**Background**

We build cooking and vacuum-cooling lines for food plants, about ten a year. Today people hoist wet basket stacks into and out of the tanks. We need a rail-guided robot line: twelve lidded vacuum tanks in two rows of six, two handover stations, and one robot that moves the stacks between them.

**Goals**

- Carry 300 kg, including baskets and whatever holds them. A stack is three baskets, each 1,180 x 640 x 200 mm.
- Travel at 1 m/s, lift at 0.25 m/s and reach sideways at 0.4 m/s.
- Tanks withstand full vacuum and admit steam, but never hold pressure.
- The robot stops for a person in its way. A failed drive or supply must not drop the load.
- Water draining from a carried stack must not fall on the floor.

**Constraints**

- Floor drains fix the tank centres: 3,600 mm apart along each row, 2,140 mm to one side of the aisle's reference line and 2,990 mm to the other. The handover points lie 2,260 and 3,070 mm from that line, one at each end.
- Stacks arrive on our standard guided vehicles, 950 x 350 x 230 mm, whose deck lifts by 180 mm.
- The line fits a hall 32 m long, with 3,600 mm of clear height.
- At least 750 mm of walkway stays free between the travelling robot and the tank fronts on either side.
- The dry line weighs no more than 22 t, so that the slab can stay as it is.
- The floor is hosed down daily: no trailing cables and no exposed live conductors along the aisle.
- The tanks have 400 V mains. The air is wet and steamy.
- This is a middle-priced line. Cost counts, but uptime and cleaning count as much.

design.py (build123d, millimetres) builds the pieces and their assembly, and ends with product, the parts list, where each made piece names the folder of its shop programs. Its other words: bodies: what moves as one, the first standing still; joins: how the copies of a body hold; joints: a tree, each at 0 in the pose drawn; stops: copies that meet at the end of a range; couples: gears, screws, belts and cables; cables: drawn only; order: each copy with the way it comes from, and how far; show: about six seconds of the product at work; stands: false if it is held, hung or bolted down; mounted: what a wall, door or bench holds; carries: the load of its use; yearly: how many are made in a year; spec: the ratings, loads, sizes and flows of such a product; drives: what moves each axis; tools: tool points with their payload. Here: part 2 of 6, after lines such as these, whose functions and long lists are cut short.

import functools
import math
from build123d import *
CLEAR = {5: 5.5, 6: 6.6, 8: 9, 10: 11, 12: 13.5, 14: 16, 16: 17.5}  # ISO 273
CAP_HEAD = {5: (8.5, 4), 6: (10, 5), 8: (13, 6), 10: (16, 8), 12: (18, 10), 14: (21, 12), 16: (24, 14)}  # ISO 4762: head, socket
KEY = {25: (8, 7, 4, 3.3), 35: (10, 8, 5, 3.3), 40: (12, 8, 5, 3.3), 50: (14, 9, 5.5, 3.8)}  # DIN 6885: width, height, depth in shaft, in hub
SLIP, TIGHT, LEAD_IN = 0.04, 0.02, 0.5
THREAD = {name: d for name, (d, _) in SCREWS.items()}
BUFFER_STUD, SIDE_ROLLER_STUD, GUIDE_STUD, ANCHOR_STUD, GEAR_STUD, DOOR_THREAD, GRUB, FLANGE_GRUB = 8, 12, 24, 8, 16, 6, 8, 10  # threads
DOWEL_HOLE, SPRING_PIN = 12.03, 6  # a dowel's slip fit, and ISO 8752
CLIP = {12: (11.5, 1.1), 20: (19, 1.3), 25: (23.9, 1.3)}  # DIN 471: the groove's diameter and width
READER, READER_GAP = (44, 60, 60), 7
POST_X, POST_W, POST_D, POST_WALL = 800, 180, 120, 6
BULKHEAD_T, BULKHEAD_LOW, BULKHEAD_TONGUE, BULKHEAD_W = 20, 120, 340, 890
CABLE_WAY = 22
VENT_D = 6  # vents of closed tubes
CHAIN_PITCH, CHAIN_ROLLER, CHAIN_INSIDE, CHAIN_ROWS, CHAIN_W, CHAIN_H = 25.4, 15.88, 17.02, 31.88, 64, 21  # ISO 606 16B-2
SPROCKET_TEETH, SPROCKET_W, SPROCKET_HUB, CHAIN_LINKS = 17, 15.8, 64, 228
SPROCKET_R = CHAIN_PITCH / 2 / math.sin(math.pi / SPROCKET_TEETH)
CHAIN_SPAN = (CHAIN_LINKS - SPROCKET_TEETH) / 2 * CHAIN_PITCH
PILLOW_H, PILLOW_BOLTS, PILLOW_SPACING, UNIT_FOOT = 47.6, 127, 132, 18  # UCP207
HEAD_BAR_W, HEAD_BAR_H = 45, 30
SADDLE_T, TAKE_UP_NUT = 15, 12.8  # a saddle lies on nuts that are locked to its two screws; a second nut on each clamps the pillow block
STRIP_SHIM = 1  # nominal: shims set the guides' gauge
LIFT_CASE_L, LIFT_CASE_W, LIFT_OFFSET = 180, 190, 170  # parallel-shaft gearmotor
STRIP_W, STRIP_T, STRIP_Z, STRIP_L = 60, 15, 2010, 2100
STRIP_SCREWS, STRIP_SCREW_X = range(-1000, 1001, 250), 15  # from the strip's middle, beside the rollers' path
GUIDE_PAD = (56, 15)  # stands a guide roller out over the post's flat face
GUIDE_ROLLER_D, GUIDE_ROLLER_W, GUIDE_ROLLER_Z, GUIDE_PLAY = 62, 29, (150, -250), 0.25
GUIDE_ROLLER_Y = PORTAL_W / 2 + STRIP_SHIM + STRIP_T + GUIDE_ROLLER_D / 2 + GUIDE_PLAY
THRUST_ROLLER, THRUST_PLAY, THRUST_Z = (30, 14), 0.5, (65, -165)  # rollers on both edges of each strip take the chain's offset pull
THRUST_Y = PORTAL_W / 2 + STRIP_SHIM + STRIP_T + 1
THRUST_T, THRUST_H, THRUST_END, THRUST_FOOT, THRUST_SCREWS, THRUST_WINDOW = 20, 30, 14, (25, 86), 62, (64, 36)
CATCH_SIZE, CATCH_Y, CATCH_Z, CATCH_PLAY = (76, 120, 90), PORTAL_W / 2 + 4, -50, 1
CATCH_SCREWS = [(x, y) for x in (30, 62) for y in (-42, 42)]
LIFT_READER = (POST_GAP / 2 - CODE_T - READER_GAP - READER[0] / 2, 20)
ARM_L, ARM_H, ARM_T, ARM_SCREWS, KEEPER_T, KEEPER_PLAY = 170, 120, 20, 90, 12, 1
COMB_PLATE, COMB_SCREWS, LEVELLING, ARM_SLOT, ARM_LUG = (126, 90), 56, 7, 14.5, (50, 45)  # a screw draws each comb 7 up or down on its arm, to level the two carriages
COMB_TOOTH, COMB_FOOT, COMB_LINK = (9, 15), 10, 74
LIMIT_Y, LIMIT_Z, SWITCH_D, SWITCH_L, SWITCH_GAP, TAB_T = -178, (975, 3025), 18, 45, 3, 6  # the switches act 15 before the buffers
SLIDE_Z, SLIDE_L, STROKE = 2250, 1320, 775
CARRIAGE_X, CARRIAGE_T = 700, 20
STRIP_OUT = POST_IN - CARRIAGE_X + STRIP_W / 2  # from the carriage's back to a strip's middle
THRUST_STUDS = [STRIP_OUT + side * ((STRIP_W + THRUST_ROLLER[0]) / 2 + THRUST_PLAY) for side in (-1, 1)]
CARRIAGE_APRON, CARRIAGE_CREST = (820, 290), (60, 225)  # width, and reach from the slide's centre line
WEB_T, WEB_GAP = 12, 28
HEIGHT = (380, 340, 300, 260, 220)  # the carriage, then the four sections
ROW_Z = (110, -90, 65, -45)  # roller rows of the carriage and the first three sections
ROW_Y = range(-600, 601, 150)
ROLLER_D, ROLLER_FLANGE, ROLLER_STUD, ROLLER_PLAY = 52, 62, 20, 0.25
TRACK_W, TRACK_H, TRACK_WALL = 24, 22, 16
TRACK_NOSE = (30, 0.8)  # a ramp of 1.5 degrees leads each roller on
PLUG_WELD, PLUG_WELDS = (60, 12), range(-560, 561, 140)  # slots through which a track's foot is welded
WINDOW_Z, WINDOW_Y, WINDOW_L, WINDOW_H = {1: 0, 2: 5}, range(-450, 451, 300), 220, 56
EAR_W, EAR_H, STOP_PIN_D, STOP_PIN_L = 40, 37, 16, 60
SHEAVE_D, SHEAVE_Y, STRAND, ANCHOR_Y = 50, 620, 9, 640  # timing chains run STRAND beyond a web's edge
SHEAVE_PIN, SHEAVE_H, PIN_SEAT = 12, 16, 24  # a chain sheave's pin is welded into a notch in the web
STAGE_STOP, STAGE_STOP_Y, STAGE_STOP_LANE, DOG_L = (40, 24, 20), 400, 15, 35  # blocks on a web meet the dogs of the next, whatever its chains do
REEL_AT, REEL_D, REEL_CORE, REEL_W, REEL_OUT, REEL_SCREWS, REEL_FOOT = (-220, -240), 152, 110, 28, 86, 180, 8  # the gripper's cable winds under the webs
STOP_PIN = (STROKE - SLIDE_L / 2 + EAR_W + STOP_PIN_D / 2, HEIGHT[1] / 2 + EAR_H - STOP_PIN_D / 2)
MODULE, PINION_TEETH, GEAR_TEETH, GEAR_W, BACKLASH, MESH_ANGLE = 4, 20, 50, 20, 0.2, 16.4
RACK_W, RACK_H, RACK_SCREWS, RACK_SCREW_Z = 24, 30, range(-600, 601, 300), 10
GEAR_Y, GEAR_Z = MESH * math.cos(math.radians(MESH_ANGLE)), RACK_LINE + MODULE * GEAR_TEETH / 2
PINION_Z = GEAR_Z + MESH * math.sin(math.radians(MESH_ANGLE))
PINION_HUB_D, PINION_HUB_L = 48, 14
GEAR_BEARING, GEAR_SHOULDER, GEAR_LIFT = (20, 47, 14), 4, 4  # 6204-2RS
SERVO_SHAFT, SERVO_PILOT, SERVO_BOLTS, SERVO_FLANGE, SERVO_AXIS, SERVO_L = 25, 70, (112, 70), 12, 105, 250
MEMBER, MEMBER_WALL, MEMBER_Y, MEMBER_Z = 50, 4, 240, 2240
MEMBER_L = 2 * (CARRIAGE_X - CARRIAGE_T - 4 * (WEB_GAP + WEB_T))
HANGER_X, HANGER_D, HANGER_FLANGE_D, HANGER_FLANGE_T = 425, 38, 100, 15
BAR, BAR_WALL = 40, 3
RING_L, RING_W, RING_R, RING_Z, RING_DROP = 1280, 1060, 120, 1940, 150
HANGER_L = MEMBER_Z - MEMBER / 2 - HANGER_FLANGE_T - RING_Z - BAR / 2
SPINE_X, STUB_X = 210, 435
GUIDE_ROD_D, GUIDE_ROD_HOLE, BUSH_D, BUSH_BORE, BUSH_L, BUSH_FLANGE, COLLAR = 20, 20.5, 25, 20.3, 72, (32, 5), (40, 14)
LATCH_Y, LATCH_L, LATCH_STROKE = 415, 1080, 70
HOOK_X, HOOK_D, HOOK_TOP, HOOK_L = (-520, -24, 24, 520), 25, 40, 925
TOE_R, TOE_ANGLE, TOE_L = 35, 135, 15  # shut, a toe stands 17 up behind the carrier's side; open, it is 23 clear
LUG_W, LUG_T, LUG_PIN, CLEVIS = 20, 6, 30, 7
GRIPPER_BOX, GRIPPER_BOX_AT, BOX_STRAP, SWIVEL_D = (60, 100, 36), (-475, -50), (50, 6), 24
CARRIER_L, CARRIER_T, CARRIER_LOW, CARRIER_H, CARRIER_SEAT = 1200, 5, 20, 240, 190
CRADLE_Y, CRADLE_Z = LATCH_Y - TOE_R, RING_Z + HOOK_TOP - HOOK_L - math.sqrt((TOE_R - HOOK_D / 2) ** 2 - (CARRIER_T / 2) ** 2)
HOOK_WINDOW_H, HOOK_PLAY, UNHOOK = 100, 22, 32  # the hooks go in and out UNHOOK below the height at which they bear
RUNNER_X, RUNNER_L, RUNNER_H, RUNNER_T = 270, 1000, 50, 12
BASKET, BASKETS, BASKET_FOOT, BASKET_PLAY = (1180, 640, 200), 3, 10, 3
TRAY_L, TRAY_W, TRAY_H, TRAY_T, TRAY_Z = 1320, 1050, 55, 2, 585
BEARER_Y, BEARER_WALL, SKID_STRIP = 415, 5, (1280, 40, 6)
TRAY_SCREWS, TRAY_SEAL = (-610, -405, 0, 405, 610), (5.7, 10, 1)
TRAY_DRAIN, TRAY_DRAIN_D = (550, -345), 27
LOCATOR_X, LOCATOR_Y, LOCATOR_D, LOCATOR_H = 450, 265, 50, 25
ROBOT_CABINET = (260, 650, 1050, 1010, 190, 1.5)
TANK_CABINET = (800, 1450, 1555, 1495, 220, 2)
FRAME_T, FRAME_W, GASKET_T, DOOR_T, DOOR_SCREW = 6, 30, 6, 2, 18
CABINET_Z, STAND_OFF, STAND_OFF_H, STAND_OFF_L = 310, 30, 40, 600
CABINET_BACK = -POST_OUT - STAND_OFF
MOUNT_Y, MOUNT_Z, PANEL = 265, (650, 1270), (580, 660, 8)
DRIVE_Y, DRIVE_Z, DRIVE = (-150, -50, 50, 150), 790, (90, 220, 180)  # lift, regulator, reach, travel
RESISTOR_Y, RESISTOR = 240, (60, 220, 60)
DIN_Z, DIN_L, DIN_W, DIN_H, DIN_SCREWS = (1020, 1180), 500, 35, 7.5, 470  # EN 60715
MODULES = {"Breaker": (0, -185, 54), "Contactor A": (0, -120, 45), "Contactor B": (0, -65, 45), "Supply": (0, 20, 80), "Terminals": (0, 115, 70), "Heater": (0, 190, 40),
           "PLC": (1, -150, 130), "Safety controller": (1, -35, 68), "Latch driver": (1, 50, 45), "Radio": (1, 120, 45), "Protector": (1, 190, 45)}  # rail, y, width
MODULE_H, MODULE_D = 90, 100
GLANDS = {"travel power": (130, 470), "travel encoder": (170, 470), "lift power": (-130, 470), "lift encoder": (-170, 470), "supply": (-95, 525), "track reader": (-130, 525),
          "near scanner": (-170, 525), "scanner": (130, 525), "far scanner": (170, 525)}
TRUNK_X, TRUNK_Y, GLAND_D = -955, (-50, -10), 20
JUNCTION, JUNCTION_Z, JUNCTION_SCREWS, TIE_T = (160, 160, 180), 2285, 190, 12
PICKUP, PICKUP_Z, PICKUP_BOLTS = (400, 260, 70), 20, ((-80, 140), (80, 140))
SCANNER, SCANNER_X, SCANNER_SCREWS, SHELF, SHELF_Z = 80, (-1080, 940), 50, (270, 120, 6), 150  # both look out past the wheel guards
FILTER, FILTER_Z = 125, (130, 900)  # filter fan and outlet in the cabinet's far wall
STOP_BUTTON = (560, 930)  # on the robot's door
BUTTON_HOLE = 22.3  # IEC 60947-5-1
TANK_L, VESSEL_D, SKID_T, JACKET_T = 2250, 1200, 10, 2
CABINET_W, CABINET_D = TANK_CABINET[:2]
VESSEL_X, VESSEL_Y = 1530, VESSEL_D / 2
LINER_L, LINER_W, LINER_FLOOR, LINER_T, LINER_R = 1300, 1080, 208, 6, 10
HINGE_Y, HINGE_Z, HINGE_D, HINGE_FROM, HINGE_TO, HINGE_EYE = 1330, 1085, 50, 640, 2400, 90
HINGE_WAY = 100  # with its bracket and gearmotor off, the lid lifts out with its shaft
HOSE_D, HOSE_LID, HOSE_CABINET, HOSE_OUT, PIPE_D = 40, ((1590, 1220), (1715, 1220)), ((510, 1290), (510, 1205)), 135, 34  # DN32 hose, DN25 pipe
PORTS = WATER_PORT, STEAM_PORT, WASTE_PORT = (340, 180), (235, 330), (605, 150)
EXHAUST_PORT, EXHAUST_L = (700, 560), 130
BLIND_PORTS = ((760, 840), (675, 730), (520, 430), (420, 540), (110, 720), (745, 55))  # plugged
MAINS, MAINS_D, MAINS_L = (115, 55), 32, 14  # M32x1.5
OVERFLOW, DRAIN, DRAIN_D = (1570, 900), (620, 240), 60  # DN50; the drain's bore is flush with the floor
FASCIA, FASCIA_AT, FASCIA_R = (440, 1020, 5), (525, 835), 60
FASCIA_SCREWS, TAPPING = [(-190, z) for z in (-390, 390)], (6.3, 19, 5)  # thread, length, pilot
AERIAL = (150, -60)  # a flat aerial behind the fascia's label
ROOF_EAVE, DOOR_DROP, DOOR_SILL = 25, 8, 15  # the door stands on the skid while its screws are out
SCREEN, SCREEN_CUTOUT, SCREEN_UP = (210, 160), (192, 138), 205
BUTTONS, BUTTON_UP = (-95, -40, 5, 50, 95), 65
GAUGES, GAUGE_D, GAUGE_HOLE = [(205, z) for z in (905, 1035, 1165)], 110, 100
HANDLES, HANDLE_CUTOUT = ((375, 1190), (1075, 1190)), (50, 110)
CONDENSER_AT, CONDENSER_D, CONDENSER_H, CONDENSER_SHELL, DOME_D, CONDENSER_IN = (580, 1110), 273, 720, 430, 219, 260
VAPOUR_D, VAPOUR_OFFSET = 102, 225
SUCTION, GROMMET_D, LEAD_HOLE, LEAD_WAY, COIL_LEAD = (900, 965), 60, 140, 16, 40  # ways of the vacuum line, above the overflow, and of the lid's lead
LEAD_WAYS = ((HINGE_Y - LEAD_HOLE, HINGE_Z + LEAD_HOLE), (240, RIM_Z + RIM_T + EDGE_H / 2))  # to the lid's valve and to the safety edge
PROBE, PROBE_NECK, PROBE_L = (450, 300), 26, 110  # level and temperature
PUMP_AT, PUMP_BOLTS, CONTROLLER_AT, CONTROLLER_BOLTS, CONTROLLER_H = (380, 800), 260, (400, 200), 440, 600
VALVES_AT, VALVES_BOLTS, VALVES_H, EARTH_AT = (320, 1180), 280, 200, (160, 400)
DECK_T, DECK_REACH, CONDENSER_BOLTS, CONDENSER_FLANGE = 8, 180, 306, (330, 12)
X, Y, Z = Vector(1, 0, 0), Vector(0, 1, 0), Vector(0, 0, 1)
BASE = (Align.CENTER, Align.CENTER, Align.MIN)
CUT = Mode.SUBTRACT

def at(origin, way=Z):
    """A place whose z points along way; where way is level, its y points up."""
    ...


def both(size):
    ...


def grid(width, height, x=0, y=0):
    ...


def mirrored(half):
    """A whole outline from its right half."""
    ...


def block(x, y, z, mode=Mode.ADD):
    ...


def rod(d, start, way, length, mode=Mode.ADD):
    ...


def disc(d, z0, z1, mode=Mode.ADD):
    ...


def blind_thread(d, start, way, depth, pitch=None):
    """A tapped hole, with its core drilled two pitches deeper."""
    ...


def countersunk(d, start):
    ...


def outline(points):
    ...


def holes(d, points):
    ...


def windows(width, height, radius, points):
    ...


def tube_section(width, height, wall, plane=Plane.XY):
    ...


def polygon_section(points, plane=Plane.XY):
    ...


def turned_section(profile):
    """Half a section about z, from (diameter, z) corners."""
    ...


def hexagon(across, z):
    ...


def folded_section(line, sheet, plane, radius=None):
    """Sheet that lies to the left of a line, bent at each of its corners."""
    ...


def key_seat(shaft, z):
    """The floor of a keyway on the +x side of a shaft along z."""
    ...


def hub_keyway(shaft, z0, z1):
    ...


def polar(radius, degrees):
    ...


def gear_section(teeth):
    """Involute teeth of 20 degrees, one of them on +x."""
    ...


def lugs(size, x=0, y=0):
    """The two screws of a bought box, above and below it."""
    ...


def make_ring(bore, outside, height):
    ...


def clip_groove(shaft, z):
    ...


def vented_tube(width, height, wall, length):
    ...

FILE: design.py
def chain_pin(k):
    """Pins count from the drive sprocket, up the loaded strand and down the other."""
    run, wrap = (CHAIN_LINKS - SPROCKET_TEETH) / 2, SPROCKET_TEETH / 2
    back, k = divmod(k % CHAIN_LINKS, run + wrap)
    pin = Vector(-SPROCKET_R, k * CHAIN_PITCH) if k <= run else Vector(0, CHAIN_SPAN) + Vector(polar(SPROCKET_R, 180 - (k - run) * 360 / SPROCKET_TEETH))
    return Vector(0, CHAIN_SPAN) - pin if back else pin


def make_lift_chain():
    with BuildPart() as chain:
        with BuildSketch():
            with Locations((0, CHAIN_SPAN / 2)):
                SlotCenterToCenter(CHAIN_SPAN, 2 * SPROCKET_R + CHAIN_H, 90)
                SlotCenterToCenter(CHAIN_SPAN, 2 * SPROCKET_R - CHAIN_H, 90, mode=CUT)
        extrude(amount=CHAIN_W / 2, both=True)
        with Locations(*[(0, CHAIN_SPAN / 2, z) for z in both(CHAIN_ROWS / 2)]):
            Box(4 * SPROCKET_R, 2 * CHAIN_SPAN, CHAIN_INSIDE, mode=CUT)
        with Locations(*[chain_pin(k) for k in range(CHAIN_LINKS)]):
            Cylinder(CHAIN_ROLLER / 2, CHAIN_W - 8)
    return chain.part


def make_head_saddle():
    with BuildPart() as saddle:
        Box(HEAD_BAR_W, PILLOW_BOLTS + 48, SADDLE_T, align=BASE)
        with GridLocations(0, PILLOW_BOLTS, 1, 2):
            Hole(CLEAR[THREAD["Pillow block screw"]] / 2)
    return saddle.part


def make_strip_shim():
    with BuildPart() as shim:
        block(both(STRIP_W / 2), both(STRIP_L / 2), (0, STRIP_SHIM))
        with Locations(*[(STRIP_SCREW_X, y) for y in STRIP_SCREWS]):
            Hole(CLEAR[THREAD["Strip screw"]] / 2)
    return shim.part


def make_guide_strip():
    with BuildPart() as strip:
        block(both(STRIP_W / 2), both(STRIP_L / 2), (0, STRIP_T))
        for y in STRIP_SCREWS:
            countersunk(THREAD["Strip screw"], (STRIP_SCREW_X, y, STRIP_T))
    return strip.part


def make_thrust_block():
    """Carries a roller on each edge of a guide strip; x runs out from the carriage's back, and its nose stands in a window there."""
    with BuildPart() as plate:
        block((THRUST_STUDS[0] - THRUST_END, THRUST_STUDS[1] + THRUST_END), both(THRUST_H / 2), (0, THRUST_T))
        block((0, THRUST_FOOT[0]), both(THRUST_FOOT[1] / 2), (0, THRUST_T))
        for x in THRUST_STUDS:
            rod(SIDE_ROLLER_STUD, (x, 0, 0), Z, THRUST_T, CUT)
        for y in both(THRUST_SCREWS / 2):
            rod(CLEAR[THREAD["Thrust block screw"]], (0, y, THRUST_T / 2), X, THRUST_FOOT[0], CUT)
    return plate.part


def make_fall_catch():
    """Straddles a guide strip; z runs out from the carriage's back."""
    (width, height, depth), jaw = CATCH_SIZE, STRIP_W / 2 + CATCH_PLAY
    with BuildPart() as catch:
        block((0, width), both(height / 2), (0, depth))
        chamfer(catch.edges().filter_by(Axis.Z).group_by(Axis.X)[-1], 12)
        block((0, STRIP_T), both(height / 2), (STRIP_OUT - jaw, STRIP_OUT + jaw), CUT)
        for screw in CATCH_SCREWS:
            rod(CLEAR[THREAD["Catch screw"]], screw, Z, depth, CUT)
    return catch.part


def make_lift_arm():
    """The origin lies between the chain's two rows."""
    with BuildPart() as arm:
        with BuildSketch():
            with Locations((POST_X - CARRIAGE_X - ARM_L / 2, 0)):
                Rectangle(ARM_L, ARM_H)
            with GridLocations(ARM_SCREWS, COMB_SCREWS, 2, 2):
                SlotCenterToCenter(2 * LEVELLING, ARM_SLOT, 90, mode=CUT)
        extrude(amount=ARM_T)
    return arm.part


def make_arm_lug():
    """Lies under the arm; the levelling screw stands on the origin."""
    with BuildPart() as lug:
        block(both(ARM_LUG[0] / 2), (-1.5 * ARM_T, ARM_LUG[1] - 1.5 * ARM_T), (0, ARM_T))
        Hole(CLEAR[THREAD["Levelling screw"]] / 2)
    return lug.part


def make_comb_plate():
    with BuildPart() as plate:
        with BuildSketch():
            RectangleRounded(*COMB_PLATE, 6)
            holes(THREAD["Keeper screw"], [(x, 0) for x in both(ARM_SCREWS / 2)])
            holes(THREAD["Comb plate screw"], grid(ARM_SCREWS, COMB_SCREWS))
        extrude(amount=ARM_T)
        blind_thread(THREAD["Levelling screw"], (0, -COMB_PLATE[1] / 2, ARM_T / 2), Y, 35)
    return plate.part


def make_chain_comb():
    """Two rows of four teeth that stand between the chain's rollers; their tips lie on z = 0."""
    with BuildPart() as comb:
        with Locations((0, 0, -CHAIN_H - COMB_FOOT)):
            Box(3 * CHAIN_PITCH + COMB_TOOTH[0], CHAIN_ROWS + COMB_TOOTH[1], COMB_FOOT, align=BASE)
        with Locations((0, 0, -CHAIN_H)), GridLocations(CHAIN_PITCH, CHAIN_ROWS, 4, 2):
            Box(*COMB_TOOTH, CHAIN_H, align=BASE)
    return comb.part


def make_chain_keeper():
    with BuildPart() as keeper:
        with BuildSketch():
            RectangleRounded(COMB_PLATE[0], 3 * CHAIN_PITCH, 6)
            holes(CLEAR[10], [(x, 0) for x in both(ARM_SCREWS / 2)])
        extrude(amount=KEEPER_T)
    return keeper.part


# ---------------------------------------------------------------- slides: x along the reach, y up, z toward the robot's middle

def anchors(stage):
    """Where the two chains that run round a stage's sheaves end, on each of its neighbours."""
    return [(-side * ANCHOR_Y, side * (HEIGHT[stage] / 2 + STRAND)) for side in (1, -1)]


def stage_stops(stage, x):
    """The two lanes in which a web's blocks meet the dogs of the next web."""
    return [(side * x, ROW_Z[stage - 1] + side * STAGE_STOP_LANE) for side in (1, -1)]


def dogs(stage):
    return stage_stops(stage - 1, STAGE_STOP_Y - STROKE - ROLLER_STUD / 2)


GUIDE_ROLLERS = [(x, y) for x in both(GUIDE_ROLLER_Y) for y in GUIDE_ROLLER_Z]
THRUST_BLOCKS = [Location(Plane((side * THRUST_Y, y, 0), -Z, side * X)) for side in (-1, 1) for y in THRUST_Z]
CATCH = Location(Plane((CATCH_Y, CATCH_Z, 0), X, -Z))
STOP_PINS = [(side * STOP_PIN[0], side * STOP_PIN[1]) for side in (1, -1)]
CENTRE_SWITCHES = [(x, 12 - HEIGHT[1] / 2) for x in both(SLIDE_L / 2 - 35)]  # the rack covers both only when the slide is centred
CABLE_HOLE, HOME_SWITCH = (REEL_AT[0] + REEL_SCREWS / 2 + 35, REEL_AT[1] - REEL_W / 2 - 8), (GRIPPER_BOX_AT[1], REEL_AT[1] - 15)  # the switch sees the gripper's swivel
CARRIAGE_BOX, CARRIAGE_BOX_AT = (90, 100, 70), (140, -205)


def carriage(driven):
    (apron, drop), (crest, rise), half = CARRIAGE_APRON, CARRIAGE_CREST, HEIGHT[0] / 2
    with BuildPart() as plate:
        with BuildSketch():
            outline(mirrored([(apron / 2, -drop), (apron / 2 + drop - half, -half), (SLIDE_L / 2, -half), (SLIDE_L / 2, half)]))
            with Locations((STOP_PIN[0], half)):
                RectangleRounded(crest, 2 * (rise - half), 10)
            windows(170, 190, 40, [(x, -35) for x in both(520)])
            holes(ROLLER_STUD, [(x, ROW_Z[0]) for x in ROW_Y])
            holes(GUIDE_STUD, GUIDE_ROLLERS)
            windows(*THRUST_WINDOW, 5, [(place * Pos(0, 0, THRUST_T / 2 + 2)).position for place in THRUST_BLOCKS])
            holes(THREAD["Thrust block screw"], [(place * Pos(0, y, THRUST_T / 2)).position for place in THRUST_BLOCKS for y in both(THRUST_SCREWS / 2)])
            holes(THREAD["Catch screw"], [(CATCH * Pos(*screw)).position for screw in CATCH_SCREWS])
            holes(THREAD["Lift reader screw"], lugs(READER, *LIFT_READER))
            holes(ANCHOR_STUD, anchors(1))
            holes(STOP_PIN_D - TIGHT, STOP_PINS)
            if driven:
                holes(SERVO_PILOT + 0.4, [(0, PINION_Z)])
                holes(THREAD["Reach gearbox screw"], grid(*SERVO_BOLTS, 0, PINION_Z))
                holes(GEAR_STUD, [(x, GEAR_Z) for x in both(GEAR_Y)])
                holes(SWITCH_D, [*CENTRE_SWITCHES, HOME_SWITCH])
                holes(CABLE_WAY, [CABLE_HOLE])
                holes(THREAD["Reel screw"], [(REEL_AT[0] + x, REEL_AT[1]) for x in both(REEL_SCREWS / 2)])
                holes(THREAD["Carriage box screw"], lugs(CARRIAGE_BOX, *CARRIAGE_BOX_AT))
            else:
                windows(290, 170, 40, [(0, -75)])
        extrude(amount=CARRIAGE_T)
    return plate.part


def make_drive_carriage():
    return carriage(True)


def make_idle_carriage():
    return carriage(False)


def make_guide_pad():
    return make_ring(GUIDE_STUD, *GUIDE_PAD)


def web(stage):
    half, end = HEIGHT[stage] / 2, SLIDE_L / 2
    upper = [(end, half), (EAR_W - end, half), (EAR_W - end, half + EAR_H), (-end, half + EAR_H)]
    with BuildPart() as plate:
        with BuildSketch():
            outline([*upper, *[(-x, -y) for x, y in upper]])
            if stage in WINDOW_Z:
                with Locations(*[(x, WINDOW_Z[stage]) for x in WINDOW_Y]):
                    SlotOverall(WINDOW_L, WINDOW_H, mode=CUT)
            with Locations(*[(x, ROW_Z[stage - 1] + y) for x in PLUG_WELDS for y in both(ROLLER_D / 2 + TRACK_H - TRACK_WALL / 2)]):
                SlotOverall(*PLUG_WELD, mode=CUT)
            if stage > 1:
                holes(ANCHOR_STUD, anchors(stage - 1))
                holes(ROLLER_STUD, dogs(stage))
            if stage < 3:
                holes(ANCHOR_STUD, anchors(stage + 1))
            if stage < 4:
                holes(ROLLER_STUD, [(x, ROW_Z[stage]) for x in ROW_Y])
                with Locations((SHEAVE_Y, half), (-SHEAVE_Y, -half)):
                    Rectangle(SHEAVE_PIN + 0.2, 2 * PIN_SEAT, mode=CUT)
        extrude(amount=WEB_T)
        if stage == 1:
            for x in RACK_SCREWS:
                countersunk(THREAD["Rack screw"], (x, RACK_SCREW_Z - half, WEB_T))
    return plate.part


def make_first_web():
    return web(1)


def make_second_web():
    return web(2)


def make_third_web():
    return web(3)


def make_load_web():
    return web(4)


def make_stage_stop():
    with BuildPart() as stop:
        Box(*STAGE_STOP, align=BASE)
    return stop.part


def make_roller_track():
    """A rebated bar: its foot is welded to the web at z = 0, the rollers run on y = 0, and their flanges behind that edge."""
    with BuildPart() as track:
        extrude(polygon_section([(0, TRACK_W), (0, TRACK_W - TRACK_WALL), (TRACK_H - TRACK_WALL, TRACK_W - TRACK_WALL), (TRACK_H - TRACK_WALL, 0), (TRACK_H, 0), (TRACK_H, TRACK_W)],
                                Plane.YZ), SLIDE_L / 2, both=True)
        extrude(polygon_section(mirrored([(SLIDE_L / 2 - TRACK_NOSE[0], 0), (SLIDE_L / 2, TRACK_NOSE[1]), (SLIDE_L / 2, TRACK_H)])), TRACK_W, mode=Mode.INTERSECT)
    return track.part


def make_slide_roller():
    flange, top = WEB_GAP - TRACK_W + TRACK_WALL + 2 * ROLLER_PLAY, WEB_GAP - 2 * ROLLER_PLAY
    with BuildPart() as roller:
        revolve(turned_section([(0, 0.5 - WEB_T), (ROLLER_STUD, 0.5 - WEB_T), (ROLLER_STUD, 0), (36, 0), (36, 2), (ROLLER_D, 2), (ROLLER_D, flange), (ROLLER_FLANGE, flange),
                                (ROLLER_FLANGE, top), (0, top)]))
        extrude(hexagon(10, top), -8, mode=CUT)
    return roller.part


def make_chain_sheave():
    rim, floor = SHEAVE_D + 6, SHEAVE_D - 8
    with BuildPart() as sheave:
        revolve(turned_section([(SHEAVE_PIN, 0), (20, 0), (20, STRAND - 7), (rim, STRAND - 7), (rim, STRAND - 4), (floor, STRAND - 4), (floor, STRAND + 4), (rim, STRAND + 4),
                                (rim, SHEAVE_H), (SHEAVE_PIN, SHEAVE_H)]))
    return sheave.part


def make_cable_reel():
    """An open drum on an arm: the cable leaves it on either side, as the gripper goes either way."""
    half = REEL_W / 2
    with BuildPart() as reel:
        block(both(REEL_SCREWS / 2 + 12), both(half + 11), (0, REEL_FOOT))
        block(both(25), (-half - 11, -half - 5), (0, REEL_OUT))
        for d, low, high in ((50, -half - 11, 0), (REEL_D, -half - 3, -half), (REEL_CORE, -half, half), (REEL_D, half, half + 13)):  # hub, flange, core, spring case
            rod(d, (0, low, REEL_OUT), Y, high - low)
        for x in both(REEL_SCREWS / 2):
            rod(CLEAR[THREAD["Reel screw"]], (x, 0, 0), Z, REEL_FOOT, CUT)
    return reel.part


PIN_TOP = SHEAVE_H + 3
PIN_PROFILE = [(0, -PIN_SEAT), (SHEAVE_PIN - SLIP, -PIN_SEAT), (SHEAVE_PIN - SLIP, PIN_TOP - LEAD_IN), (SHEAVE_PIN - 2 * LEAD_IN, PIN_TOP), (0, PIN_TOP)]


def make_sheave_pin():
    with BuildPart() as pin:
        revolve(turned_section(PIN_PROFILE))
        revolve(clip_groove(SHEAVE_PIN, SHEAVE_H), mode=CUT)
    return pin.part


ANCHOR_EYE = WEB_GAP + WEB_T / 2 - SHEAVE_D / 2


def make_chain_anchor():
    with BuildPart() as anchor:
        disc(ANCHOR_STUD, -11, 0)
        block(both(7), both(6), (0, ANCHOR_EYE + 5))
        rod(6.4, (-7, 0, ANCHOR_EYE), X, 14, CUT)
    return anchor.part


def make_rack():
    """A tooth stands on x = 0."""
    pitch, slope, root = math.pi * MODULE, math.tan(math.radians(20)), RACK_H - 2.25 * MODULE
    half, last = pitch / 4 - BACKLASH / 2, int(SLIDE_L / 2 / pitch)
    tooth = mirrored([(half + 1.25 * MODULE * slope, root), (half - MODULE * slope, RACK_H)])
    teeth = [(k * pitch + x, y) for k in range(last, -last - 1, -1) for x, y in tooth]
    with BuildPart() as rack:
        with BuildSketch() as section:
            outline([(-SLIDE_L / 2, root), (-SLIDE_L / 2, 0), (SLIDE_L / 2, 0), (SLIDE_L / 2, root), *teeth])
            fillet(section.vertices().group_by(Axis.Y)[1].sort_by(Axis.X)[1:-1], 0.6)
        extrude(amount=RACK_W)
        for x in RACK_SCREWS:
            blind_thread(THREAD["Rack screw"], (x, RACK_SCREW_Z, RACK_W), -Z, 17)
    return rack.part


def gear_blank(teeth, bore):
    tip = MODULE * (teeth + 2)
    return [(tip, 0), (tip, GEAR_W), (bore + 2 * LEAD_IN, GEAR_W), (bore, GEAR_W - LEAD_IN)]


PINION_PROFILE = [*gear_blank(PINION_TEETH, SERVO_SHAFT), (SERVO_SHAFT, LEAD_IN - PINION_HUB_L), (SERVO_SHAFT + 2 * LEAD_IN, -PINION_HUB_L)]
GEAR_SEAT = GEAR_BEARING[1] - TIGHT
GEAR_PROFILE = [*gear_blank(GEAR_TEETH, GEAR_SEAT), (GEAR_SEAT, GEAR_SHOULDER), (GEAR_BEARING[1] - 6, GEAR_SHOULDER), (GEAR_BEARING[1] - 6, 0)]


def make_pinion():
    with BuildPart() as pinion:
        extrude(gear_section(PINION_TEETH), GEAR_W, dir=Z)
        disc(PINION_HUB_D, -PINION_HUB_L, 0)
        revolve(turned_section([(0, -PINION_HUB_L), (0, GEAR_W), *PINION_PROFILE[2:]]), mode=CUT)
        hub_keyway(SERVO_SHAFT, -PINION_HUB_L, GEAR_W)
    return pinion.part


def make_rack_gear():
    with BuildPart() as gear:
        extrude(gear_section(GEAR_TEETH), GEAR_W, dir=Z)
        revolve(turned_section([(0, 0), (0, GEAR_W), *GEAR_PROFILE[2:]]), mode=CUT)
    return gear.part


STUD_COLLAR, STUD_TAIL = GEAR_LIFT + GEAR_SHOULDER, 40
STUD_GROOVE = STUD_COLLAR + GEAR_BEARING[2]
STUD_JOURNAL = GEAR_BEARING[0] + TIGHT / 2  # k5
STUD_PROFILE = [(0, -STUD_TAIL), (GEAR_STUD - 3, -STUD_TAIL), (GEAR_STUD - SLIP, 1.5 - STUD_TAIL), (GEAR_STUD - SLIP, 0), (27, 0), (27, STUD_COLLAR), (STUD_JOURNAL, STUD_COLLAR),
                (STUD_JOURNAL, STUD_GROOVE + 3.5), (STUD_JOURNAL - 2, STUD_GROOVE + 4.5), (0, STUD_GROOVE + 4.5)]


def make_gear_stud():
    with BuildPart() as stud:
        revolve(turned_section(STUD_PROFILE))
        revolve(clip_groove(GEAR_BEARING[0], STUD_GROOVE), mode=CUT)
    return stud.part


def make_reach_gearbox():
    with BuildPart() as case:
        block(*[both(spacing / 2 + 10) for spacing in SERVO_BOLTS], (-SERVO_FLANGE, 0))
        disc(86, -SERVO_AXIS + 42, 0)
        block(both(42), both(42), (-SERVO_AXIS - 42, -SERVO_AXIS + 42))
        disc(SERVO_PILOT, 0, 8)
        disc(35.1, -50, 8, CUT)
        for x, y in grid(*SERVO_BOLTS):
            rod(CLEAR[8], (x, y, 0), -Z, SERVO_FLANGE, CUT)
    return case.part


def make_reach_servo():
    with BuildPart() as servo:
        block(both(40), (-SERVO_L, -42), (-SERVO_AXIS - 40, -SERVO_AXIS + 40))
        chamfer(servo.edges().filter_by(Axis.Y), 10)
    return servo.part


PINION_SEAT = CARRIAGE_T + GEAR_LIFT


def make_reach_output():
    shoulder, groove = PINION_SEAT - PINION_HUB_L, PINION_SEAT + GEAR_W
    with BuildPart() as shaft:
        disc(35, -50, shoulder)
        disc(SERVO_SHAFT - SLIP, shoulder, groove + 3)
        revolve(clip_groove(SERVO_SHAFT, groove), mode=CUT)
        with BuildSketch(key_seat(SERVO_SHAFT, (shoulder + groove) / 2)):  # its key
            SlotOverall(groove - shoulder - 2, KEY[SERVO_SHAFT][0] - SLIP)
        extrude(amount=KEY[SERVO_SHAFT][1])
    return shaft.part


# ---------------------------------------------------------------- gripper

def make_cross_member():
    with BuildPart() as member:
        extrude(tube_section(MEMBER, MEMBER, MEMBER_WALL), MEMBER_L / 2, both=True)
        for z in both(HANGER_X):
            rod(CLEAR[THREAD["Hanger screw"]], (0, -MEMBER / 2, z), Y, MEMBER_WALL, CUT)
            rod(CAP_HEAD[THREAD["Hanger screw"]][0] + 1, (0, MEMBER / 2, z), -Y, MEMBER_WALL, CUT)
    return member.part


def make_hanger_flange():
    return make_ring(THREAD["Hanger screw"], HANGER_FLANGE_D, HANGER_FLANGE_T)


def make_hanger():
    return make_ring(HANGER_D - 2 * MEMBER_WALL, HANGER_D, HANGER_L)


def half_ring(rod_holes):
    with BuildPart() as ring:
        with BuildLine() as path:
            FilletPolyline((RING_L / 2, 0), (RING_L / 2, RING_W / 2), (-RING_L / 2, RING_W / 2), (-RING_L / 2, 0), radius=RING_R)
        sweep(tube_section(BAR, BAR, BAR_WALL, Plane((RING_L / 2, 0, 0), X, Y)), path.wire())
        for x in rod_holes:
            rod(GUIDE_ROD_HOLE, (x, (RING_W - BAR) / 2, 0), Y, BAR, CUT)
        if not rod_holes:
            rod(VENT_D, (0, RING_W / 2, -BAR / 2), Z, BAR_WALL, CUT)
    return ring.part


def make_upper_ring():
    return half_ring(both(SPINE_X))


def make_lower_ring():
    return half_ring(())


def make_ring_stub():
    return vented_tube(BAR, BAR, BAR_WALL, RING_DROP - BAR)


def make_gripper_bar():
    with BuildPart() as bar:
        extrude(tube_section(BAR, BAR, BAR_WALL), (RING_L - BAR) / 2, both=True)
        for z in both(SPINE_X):
            rod(GUIDE_ROD_HOLE, (-BAR / 2, 0, z), X, BAR, CUT)
    return bar.part


def make_upper_spine():
    with BuildPart() as spine:
        extrude(tube_section(BAR, BAR, BAR_WALL), MEMBER_Y - BAR / 2, both=True)
    return spine.part


def make_lower_spine():
    return vented_tube(BAR, BAR, BAR_WALL, RING_W - BAR)


def make_centre_tie():
    with BuildPart() as tie:
        extrude(tube_section(BAR, BAR, BAR_WALL), SPINE_X - BAR / 2, both=True)
        rod(SWITCH_D + 1, (0, BAR / 2, 0), -Y, BAR_WALL, CUT)
        rod(SWITCH_D, (0, -BAR / 2, 0), Y, BAR_WALL, CUT)
    return tie.part


def make_guide_rod():
    with BuildPart() as guide:
        disc(GUIDE_ROD_D, *both((RING_W + BAR) / 2))
        for side in (-1, 1):
            blind_thread(THREAD["Rod screw"], (0, 0, side * (RING_W + BAR) / 2), -side * Z, 18)
    return guide.part

def make_latch_beam():
    with BuildPart() as beam:
        extrude(tube_section(BAR, BAR, BAR_WALL), LATCH_L / 2, both=True)
        for z in both(SPINE_X):
            rod(BUSH_D, (-BAR / 2, 0, z), X, BAR, CUT)
        for z in HOOK_X:
            rod(HOOK_D, (0, -BAR / 2, z), Y, BAR, CUT)
    return beam.part


def make_beam_cap():
    with BuildPart() as cap:
        with BuildSketch():
            RectangleRounded(BAR, BAR, 2 * BAR_WALL)
        extrude(amount=3)
        with BuildSketch():
            RectangleRounded(BAR - 2 * BAR_WALL, BAR - 2 * BAR_WALL, BAR_WALL)
        extrude(amount=-7)
    return cap.part


LATCH_BUSH_PROFILE = [(BUSH_BORE, -BUSH_L), (BUSH_D - 1, -BUSH_L), (BUSH_D + 0.08, 1 - BUSH_L), (BUSH_D + 0.08, 0), (BUSH_FLANGE[0], 0), BUSH_FLANGE,
                      (BUSH_BORE + 2, BUSH_FLANGE[1]), (BUSH_BORE, BUSH_FLANGE[1] - 1)]


def make_latch_bush():
    with BuildPart() as bush:
        revolve(turned_section(LATCH_BUSH_PROFILE))
        revolve(clip_groove(BUSH_D, -BAR - CLIP[BUSH_D][1] - 0.5), mode=CUT)
    return bush.part


def make_latch_collar():
    with BuildPart() as collar:
        add(make_ring(GUIDE_ROD_D, *COLLAR))
        rod(GRUB, (0, 0, COLLAR[1] / 2), Y, COLLAR[0], CUT)
    return collar.part


def make_hook():
    """Hangs from its top at the origin; the toe points along +y and turns up behind the carrier's side, which holds it shut."""
    with BuildPart() as hook:
        with BuildLine(Plane.YZ) as path:
            shank = Line((0, 0), (0, -HOOK_L))
            heel = CenterArc((TOE_R, -HOOK_L), TOE_R, 180, TOE_ANGLE)
            Line(heel @ 1, heel @ 1 + (heel % 1) * TOE_L)
        with BuildSketch(Plane(shank @ 0)):
            Circle(HOOK_D / 2)
        sweep(path=path.line)
    return hook.part


def make_actuator_lug():
    with BuildPart() as lug:
        with BuildSketch():
            Rectangle(LUG_W, LUG_PIN, align=(Align.CENTER, Align.MAX))
            Circle(LUG_W / 2)
            holes(SPRING_PIN, [(0, 0)])
        extrude(amount=LUG_T)
    return lug.part


def make_latch_actuator():
    """The rear pin lies along z at the origin, and the rod points along +x."""
    with BuildPart() as actuator:
        block((-10, 14), both(10), both(10))
        block((-10, 12), both(10), both(CLEVIS / 2), CUT)
        disc(SPRING_PIN, *both(10), CUT)
        block((14, 44), (-20, 58), both(20))
        rod(33, (44, 0, 0), X, 110)
        rod(34, (44, 38, 0), X, 60)
        rod(20.2, (44, 0, 0), X, 110, CUT)
    return actuator.part


def make_latch_rod():
    eye = LATCH_Y - MEMBER_Y
    with BuildPart() as ram:
        rod(20, (46, 0, 0), X, eye - 60)
        block((eye - 14, eye + 10), both(10), both(10))
        block((eye - 12, eye + 10), both(10), both(CLEVIS / 2), CUT)
        rod(SPRING_PIN, (eye, 0, -10), Z, 20, CUT)
    return ram.part


def make_spring_pin(length):
    return make_ring(3.6, SPRING_PIN, length)


def make_box_strap():
    with BuildPart() as strap:
        Box(BOX_STRAP[0], 2 * MEMBER_Y - BAR, BOX_STRAP[1], align=BASE)
        with Locations(*lugs(GRIPPER_BOX, 0, GRIPPER_BOX_AT[1])):
            Hole(THREAD["Gripper box screw"] / 2)
    return strap.part


def make_gripper_box():
    with BuildPart() as box:
        add(make_wall_unit(GRIPPER_BOX, THREAD["Gripper box screw"], 6))
        disc(SWIVEL_D, GRIPPER_BOX[2], SLIDE_Z + REEL_AT[1] + 10 - RING_Z - BOX_STRAP[1])
    return box.part


# ---------------------------------------------------------------- basket carrier: y is the height over its feet

def make_carrier_side():
    with BuildPart() as side:
        with BuildSketch():
            outline(mirrored([(CARRIER_L / 2, CARRIER_LOW), (CARRIER_L / 2, CARRIER_H)]))
            for hooks in (HOOK_X[:1], HOOK_X[1:3], HOOK_X[3:]):
                windows(hooks[-1] - hooks[0] + HOOK_D + 2 * HOOK_PLAY, HOOK_WINDOW_H, 20, [((hooks[0] + hooks[-1]) / 2, CARRIER_SEAT - HOOK_WINDOW_H / 2)])
            windows(320, HOOK_WINDOW_H, 20, [(x, CARRIER_SEAT - HOOK_WINDOW_H / 2) for x in both(RUNNER_X)])  # ways for the water
            with GridLocations(2 * RUNNER_X, 0, 2, 1):
                Rectangle(RUNNER_T + 0.2, 2 * RUNNER_H, mode=CUT)
        extrude(amount=CARRIER_T)
    return side.part


def make_carrier_end():
    with BuildPart() as end:
        with BuildSketch():
            outline(mirrored([(CRADLE_Y - CARRIER_T / 2, z) for z in (CARRIER_LOW, CARRIER_H)]))
            windows(BASKET[1] - 40, HOOK_WINDOW_H, 20, [(0, CARRIER_SEAT - HOOK_WINDOW_H / 2)])
        extrude(amount=CARRIER_T)
    return end.part


def make_carrier_runner():
    """Spans both hoops; its horns centre the baskets, clear of the hooks' toes."""
    horn = BASKET[1] / 2 + BASKET_PLAY
    with BuildPart() as runner:
        extrude(polygon_section(mirrored([(RUNNER_L / 2 - 15, 0), (RUNNER_L / 2, 25), (RUNNER_L / 2, RUNNER_H), (horn + 30, RUNNER_H), (horn + 30, RUNNER_H + 50),
                                          (horn + 15, RUNNER_H + 50), (horn, RUNNER_H + 25), (horn, RUNNER_H)])), RUNNER_T)
    return runner.part


def make_basket():
    """Its foot drops into the rim of the one below."""
    length, width, height = BASKET
    with BuildPart() as basket:
        Box(length - 10, width - 10, BASKET_FOOT, align=BASE)
        block(both(length / 2), both(width / 2), (BASKET_FOOT, BASKET_FOOT + height))
        block(both(length / 2 - 7), both(width / 2 - 7), (2, height), CUT)
        block(both(length / 2 - 2), both(width / 2 - 2), (BASKET_FOOT + 2, BASKET_FOOT + height), CUT)
        with GridLocations(100, width / 2 - 20, 11, 2):
            Box(20, width / 2 - 80, 10, mode=CUT)
    return basket.part


# ---------------------------------------------------------------- tray

def make_drip_tray():
    """Its walls meet at the corners, which are welded shut."""
    long, wide, bend = TRAY_L / 2, TRAY_W / 2, 2 * TRAY_T
    with BuildPart() as tray:
        extrude(folded_section([(-long, TRAY_H), (-long, 0), (long, 0), (long, TRAY_H)], TRAY_T, Plane.XZ), wide - bend, both=True)
        extrude(folded_section([(-wide, TRAY_H), (-wide, 0), (wide, 0), (wide, TRAY_H)], TRAY_T, Plane.YZ), long - bend, both=True)
        for side in (-1, 1):
            block((side * (long - TRAY_T), side * long), both(wide - TRAY_T - 0.3), (bend + 1, TRAY_H))
            block(both(long - TRAY_T - 0.3), (side * (wide - TRAY_T), side * wide), (bend + 1, TRAY_H))
        with Locations(*[(x, y) for x in TRAY_SCREWS for y in both(BEARER_Y)]):
            Hole(CLEAR[6] / 2)
        rod(TRAY_DRAIN_D + 0.2, TRAY_DRAIN, Z, TRAY_T, CUT)
    return tray.part


def make_tray_strip():
    with BuildPart() as strip:
        Box(*SKID_STRIP, align=BASE)
        with Locations(*[(x, 0) for x in TRAY_SCREWS]):
            Hole(CLEAR[THREAD["Tray screw"]] / 2)
    return strip.part


def make_tray_cock():
    with BuildPart() as cock:
        disc(TRAY_DRAIN_D, -TRAY_T, 0)
        disc(PIPE_D + 4, 0, 65)
        rod(12, (0, 0, 35), X, 38)
        block((34, 38), (-60, 8), (26, 44))
        disc(20, -TRAY_T, 65, CUT)
    return cock.part


LOCATOR_PROFILE = [(0, 0), (LOCATOR_D, 0), (LOCATOR_D, LOCATOR_H - 8), (LOCATOR_D - 16, LOCATOR_H), (0, LOCATOR_H)]


def make_basket_locator():
    with BuildPart() as locator:
        revolve(turned_section(LOCATOR_PROFILE))
    return locator.part


# ---------------------------------------------------------------- cabinets: the door's side lies on x = 0

def shell(width, depth, height, eave, slope, sheet):
    with BuildPart() as walls:
        extrude(folded_section([(0, 0), (width, 0), (width, depth), (0, depth)], sheet, Plane.XY), height)
        extrude(polygon_section([(0, eave), (slope, height), (0, height)], Plane.XZ), -depth, mode=CUT)
    return walls.part


def roof(width, depth, height, eave, slope, sheet, overhang=0):
    with BuildPart() as top:
        extrude(folded_section([(-overhang, eave - overhang * (height - eave) / slope), (slope, height), (width, height)], sheet, Plane.XZ), -depth)
    return top.part


def door_screws(cabinet):
    """The robot's door is sealed all round; a tank's door keeps off splashes only, as the units behind it have their own housings."""
    depth, eave = cabinet[1], cabinet[3]
    across, up = (2, 3) if cabinet is ROBOT_CABINET else (1, 1)
    return [(DOOR_SCREW + (depth - 2 * DOOR_SCREW) * i / across, DOOR_SCREW + (eave - 2 * DOOR_SCREW) * k / up)
            for i in range(across + 1) for k in range(up + 1) if i in (0, across) or k in (0, up)]


def door_section(cabinet, inset, screw_hole, opening, drop=0):
    depth, eave = cabinet[1], cabinet[3]
    with BuildSketch() as section:
        with Locations((inset, 0)):
            Rectangle(depth - 2 * inset, eave - drop, align=Align.MIN)
        if opening:
            with Locations((depth / 2, eave / 2)):
                RectangleRounded(depth - 2 * FRAME_W, eave - 2 * FRAME_W, 10, mode=CUT)
        holes(screw_hole, door_screws(cabinet))
    return section.sketch


def door_frame(cabinet):
    with BuildPart() as frame:
        extrude(door_section(cabinet, cabinet[5], DOOR_THREAD, True), FRAME_T)
    return frame.part


def door_gasket(cabinet, drop=0):
    with BuildPart() as gasket:
        extrude(door_section(cabinet, 0, CLEAR[8], True, drop), GASKET_T)
    return gasket.part


CABINET_AT = Vector(CABINET_BACK - ROBOT_CABINET[0], -ROBOT_CABINET[1] / 2, CABINET_Z)
FLOOR_T = 3
FILTERS = [at((ROBOT_CABINET[0] / 2, ROBOT_CABINET[1], z), Y) for z in FILTER_Z]


def make_cabinet_shell():
    with BuildPart() as walls:
        add(shell(*ROBOT_CABINET))
        for y, z in GLANDS.values():
            rod(GLAND_D + 0.4, Vector(CABINET_BACK, y, z) - CABINET_AT, -X, 5, CUT)
        for y in both(MOUNT_Y):
            for z in MOUNT_Z:
                rod(CLEAR[12], Vector(CABINET_BACK, y, z) - CABINET_AT, -X, 5, CUT)
        with Locations(*FILTERS):
            Box(FILTER, FILTER, 10, mode=CUT)
    return walls.part


def make_cabinet_roof():
    with BuildPart() as top:
        add(roof(*ROBOT_CABINET))
        for y in TRUNK_Y:
            rod(GLAND_D + 0.4, (TRUNK_X - CABINET_AT.X, y - CABINET_AT.Y, ROBOT_CABINET[2]), Z, 5, CUT)
    return top.part


def make_cabinet_floor():
    with BuildPart() as floor:
        with BuildSketch():
            Rectangle(*ROBOT_CABINET[:2], align=Align.MIN)
            with Locations((SCANNER_X[0] - CABINET_AT.X, -CABINET_AT.Y)):
                holes(CLEAR[5], [(0, y) for y in both(SCANNER_SCREWS / 2)])
                holes(16, [(0, 0)])
        extrude(amount=FLOOR_T)
    return floor.part


def make_cabinet_frame():
    return door_frame(ROBOT_CABINET)


def make_cabinet_gasket():
    return door_gasket(ROBOT_CABINET)


def make_cabinet_door():
    with BuildPart() as door:
        extrude(door_section(ROBOT_CABINET, 0, CLEAR[8], False), DOOR_T)
        rod(BUTTON_HOLE, STOP_BUTTON, Z, DOOR_T, CUT)
    return door.part


PANEL_Z = sum(MOUNT_Z) / 2
DRIVE_SCREWS = [screw for y in (*DRIVE_Y, RESISTOR_Y) for screw in lugs(DRIVE, -y, DRIVE_Z - PANEL_Z)]
DIN_RAIL_SCREWS = [(x, z - PANEL_Z) for z in DIN_Z for x in both(DIN_SCREWS / 2)]


def make_mounting_plate():
    with BuildPart() as plate:
        with BuildSketch():
            RectangleRounded(*PANEL[:2], 10)
            holes(CLEAR[12], grid(2 * MOUNT_Y, MOUNT_Z[1] - MOUNT_Z[0]))
            holes(THREAD["Drive screw"], DRIVE_SCREWS + DIN_RAIL_SCREWS)
        extrude(amount=PANEL[2])
    return plate.part


def make_wall_unit(size, screw, foot):
    """A bought drive or box with a screw lug above and below."""
    width, height, depth = size
    with BuildPart() as unit:
        Box(width, height, depth, align=BASE)
        chamfer(unit.edges().group_by(Axis.Z)[-1], 4)
        Box(width / 2, height + 44, foot, align=BASE)
        for lug in lugs(size):
            rod(CLEAR[screw], lug, Z, foot, CUT)
    return unit.part


def make_junction_box():
    with BuildPart() as box:
        with BuildSketch():
            RectangleRounded(*JUNCTION[:2], 20)
        extrude(amount=JUNCTION[2])
        chamfer(box.edges().group_by(Axis.Z)[-1], 4)
        Box(JUNCTION_SCREWS + 24, 40, 6, align=BASE)
        for x in both(JUNCTION_SCREWS / 2):
            rod(CLEAR[8], (x, 0, 0), Z, 6, CUT)
    return box.part


def make_din_rail():
    with BuildPart() as hat:
        extrude(polygon_section(mirrored([(13.5, 0), (13.5, DIN_H - 1), (DIN_W / 2, DIN_H - 1), (DIN_W / 2, DIN_H), (12.5, DIN_H), (12.5, 1)]), Plane.YZ), DIN_L / 2, both=True)
        with GridLocations(DIN_SCREWS, 0, 2, 1):
            Hole(CLEAR[5] / 2)
    return hat.part


def make_din_module(name):
    """Its two claws grip behind the rail's lips."""
    half = MODULES[name][2] / 2
    with BuildPart() as module:
        extrude(polygon_section(mirrored([(DIN_W / 2, DIN_H), (DIN_W / 2, DIN_H - 1), (DIN_W / 2 - 0.6, DIN_H - 1), (DIN_W / 2 + 0.5, 3), (MODULE_H / 2, 3), (MODULE_H / 2, MODULE_D - 25),
                                          (MODULE_H / 4, MODULE_D - 25), (MODULE_H / 4, MODULE_D)]), Plane.YZ), half, both=True)
    return module.part


def make_filter_unit(depth):
    with BuildPart() as unit:
        extrude(snap_in_section(FILTER / 2, FILTER / 2 + 12, ROBOT_CABINET[5], depth), FILTER / 2 - 0.1, both=True)
        Box(FILTER + 24, FILTER + 24, 6, align=BASE)
        with GridLocations(0, 18, 1, 6):  # louvres
            Box(FILTER - 20, 12, 2 * depth, mode=CUT)
    return unit.part


def make_pickup():
    face = -LIFT_CASE_L / 2 - BULKHEAD_T
    with BuildPart() as pickup:
        Box(*PICKUP, align=BASE)
        fillet(pickup.edges().filter_by(Axis.Z), 20)
        block((face - 13, face), both(100), (PICKUP[2], PICKUP[2] + 70))
        for y, z in PICKUP_BOLTS:
            rod(CLEAR[12], (face, y, z - PICKUP_Z), -X, 13, CUT)
    return pickup.part


def make_scanner():
    with BuildPart() as scanner:
        block(both(SCANNER / 2), both(SCANNER / 2), (-45, 0))
        revolve(turned_section([(0, -45), (60, -45), (76, -SCANNER), (0, -SCANNER)]))
        for y in both(SCANNER_SCREWS / 2):
            rod(5, (0, y, 0), -Z, 12, CUT)
    return scanner.part


def make_button(head, height, panel):
    """With the clamp ring that grips the panel from behind."""
    with BuildPart() as button:
        revolve(turned_section([(0, -45), (21, -45), (21, -panel - 6), (BUTTON_HOLE + 0.8, -panel), (BUTTON_HOLE - 0.1, -panel), (BUTTON_HOLE - 0.1, 0), (30, 0), (30, height / 2),
                                (head, height / 2), (head, height - 3), (head - 8, height), (0, height)]))
    return button.part


# ---------------------------------------------------------------- tank

def make_skid():
    with BuildPart() as skid:
        with BuildSketch():
            outline([(-DOOR_SILL, 0), (TANK_L, 0), (TANK_L, VESSEL_D), (CABINET_W, VESSEL_D), (CABINET_W, CABINET_D), (-DOOR_SILL, CABINET_D)])
            windows(LINER_L - 100, LINER_W - 200, 40, [(VESSEL_X, VESSEL_Y)])
            holes(THREAD["Skid screw"], SKID_SCREWS)
            holes(CLEAR[16], grid(CABINET_W - 200, CABINET_D - 120, CABINET_W / 2, CABINET_D / 2))
        extrude(amount=SKID_T)
    return skid.part


SKID_SCREWS = [(x + u, y) for (x, y), spacing in ((PUMP_AT, PUMP_BOLTS), (CONTROLLER_AT, CONTROLLER_BOLTS), (VALVES_AT, VALVES_BOLTS)) for u in both(spacing / 2)]
CONDENSER_SCREWS = [polar(CONDENSER_BOLTS / 2, angle) for angle in (30, 150, 270)]


def make_service_shell():
    with BuildPart() as walls:
        add(shell(*TANK_CABINET))
        with BuildSketch(Plane((0, 0, -SKID_T), X, -Y)):
            with Locations(*GAUGES):
                Circle(GAUGE_HOLE / 2)
            with Locations((FASCIA_AT[0], FASCIA_AT[1] + (SCREEN_UP + BUTTON_UP) / 2 + 25)):
                RectangleRounded(260, 280, 10)
            with Locations(FASCIA_AT):
                with Locations(AERIAL):
                    Circle(BUTTON_HOLE)
                with Locations(*FASCIA_SCREWS):
                    Circle(TAPPING[2] / 2)
        extrude(amount=-5, mode=CUT)
        for x, z in PORTS + BLIND_PORTS + HOSE_CABINET:
            rod(PIPE_D + 0.2, (x, CABINET_D, z - SKID_T), -Y, 5, CUT)
        rod(MAINS_D + 0.4, (MAINS[0], CABINET_D, MAINS[1] - SKID_T), -Y, 5, CUT)
        rod(DRAIN_D + 0.2, (EXHAUST_PORT[0], CABINET_D, EXHAUST_PORT[1] - SKID_T), -Y, 5, CUT)
        for d, (y, z) in ((HINGE_WAY, (HINGE_Y, HINGE_Z)), (GROMMET_D, SUCTION), (PROBE_NECK + 2, PROBE), *[(LEAD_WAY, way) for way in LEAD_WAYS]):
            rod(d, (CABINET_W, y, z - SKID_T), -X, 5, CUT)
    return walls.part


def condenser_holes(z):
    x, y = CONDENSER_AT
    for d, u, v in [(CONDENSER_D + 1, 0, 0), (VAPOUR_D + 1, 0, VAPOUR_OFFSET), *[(CLEAR[THREAD["Condenser screw"]], *screw) for screw in CONDENSER_SCREWS]]:
        rod(d, (x + u, y + v, z), Z, DECK_T, CUT)


def make_service_roof():
    with BuildPart() as top:
        add(roof(*TANK_CABINET, ROOF_EAVE))
        condenser_holes(TANK_CABINET[2])
    return top.part


def make_condenser_deck():
    """Lies under the roof, in the corner of two walls."""
    with BuildPart() as deck:
        block(*[(middle - DECK_REACH, wall - TANK_CABINET[5]) for middle, wall in zip(CONDENSER_AT, TANK_CABINET)], (0, DECK_T))
        chamfer(deck.edges().filter_by(Axis.Z), 10)
        condenser_holes(0)
    return deck.part


def make_service_frame():
    return door_frame(TANK_CABINET)


def make_service_gasket():
    return door_gasket(TANK_CABINET, DOOR_DROP)


def make_service_door():
    with BuildPart() as door:
        extrude(door_section(TANK_CABINET, 0, CLEAR[8], False, DOOR_DROP), DOOR_T)
        with BuildSketch():
            with Locations(*HANDLES):
                Rectangle(*HANDLE_CUTOUT)
        extrude(amount=DOOR_T, mode=CUT)
    return door.part


def snap_in_section(half, flange, panel, depth):
    """Across a unit that goes into a cut-out and catches behind the panel."""
    return polygon_section(mirrored([(half - 1, -depth), (half - 1, -panel - 6), (half + 0.5, -panel), (half - 0.1, -panel), (half - 0.1, 0), (flange, 0), (flange, 3)]), Plane.YZ)


def make_door_handle():
    wide, high = (v / 2 for v in HANDLE_CUTOUT)
    with BuildPart() as handle:
        extrude(snap_in_section(high, high + 8, DOOR_T, 22), wide - 0.1, both=True)
        block(both(wide + 8), both(high + 8), (0, 3))
        block(both(wide - 2), both(high - 3), (-20, 3), CUT)
    return handle.part


def make_fascia():
    with BuildPart() as fascia:
        with BuildSketch():
            RectangleRounded(*FASCIA[:2], FASCIA_R)
            with Locations((0, SCREEN_UP)):
                Rectangle(*SCREEN_CUTOUT, mode=CUT)
            holes(BUTTON_HOLE, [AERIAL, *[(x, BUTTON_UP) for x in BUTTONS]])
            holes(TAPPING[0] + 0.7, FASCIA_SCREWS)
        extrude(amount=FASCIA[2])
    return fascia.part


def make_touch_panel():
    with BuildPart() as panel:
        extrude(snap_in_section(SCREEN_CUTOUT[1] / 2, SCREEN[1] / 2, FASCIA[2], 35), SCREEN_CUTOUT[0] / 2 - 0.1, both=True)
        Box(*SCREEN, 6, align=BASE)
    return panel.part


def make_touch_screen():
    with BuildPart() as screen:
        Box(SCREEN[0] - 70, SCREEN[1] - 74, 1, align=BASE)
    return screen.part


def make_gauge():
    sheet = TANK_CABINET[5]
    with BuildPart() as gauge:
        revolve(turned_section([(0, -45), (GAUGE_HOLE - 2, -45), (GAUGE_HOLE - 2, -sheet - 6), (GAUGE_HOLE + 0.8, -sheet), (GAUGE_HOLE - 0.2, -sheet), (GAUGE_HOLE - 0.2, 0),
                                (GAUGE_D, 0), (GAUGE_D, 14), (GAUGE_D - 12, 18), (GAUGE_D - 14, 14), (0, 14)]))
    return gauge.part


def make_weld_socket(plugged=False, reach=JACKET_T):
    with BuildPart() as socket:
        revolve(turned_section([(24, -reach), (PIPE_D, -reach), (PIPE_D, 0), (PIPE_D + 16, 0), (PIPE_D + 16, 22), (24, 22)]))  # G3/4
        if plugged:
            disc(24, 0, 14)
            extrude(hexagon(12, 14), -8, mode=CUT)
    return socket.part
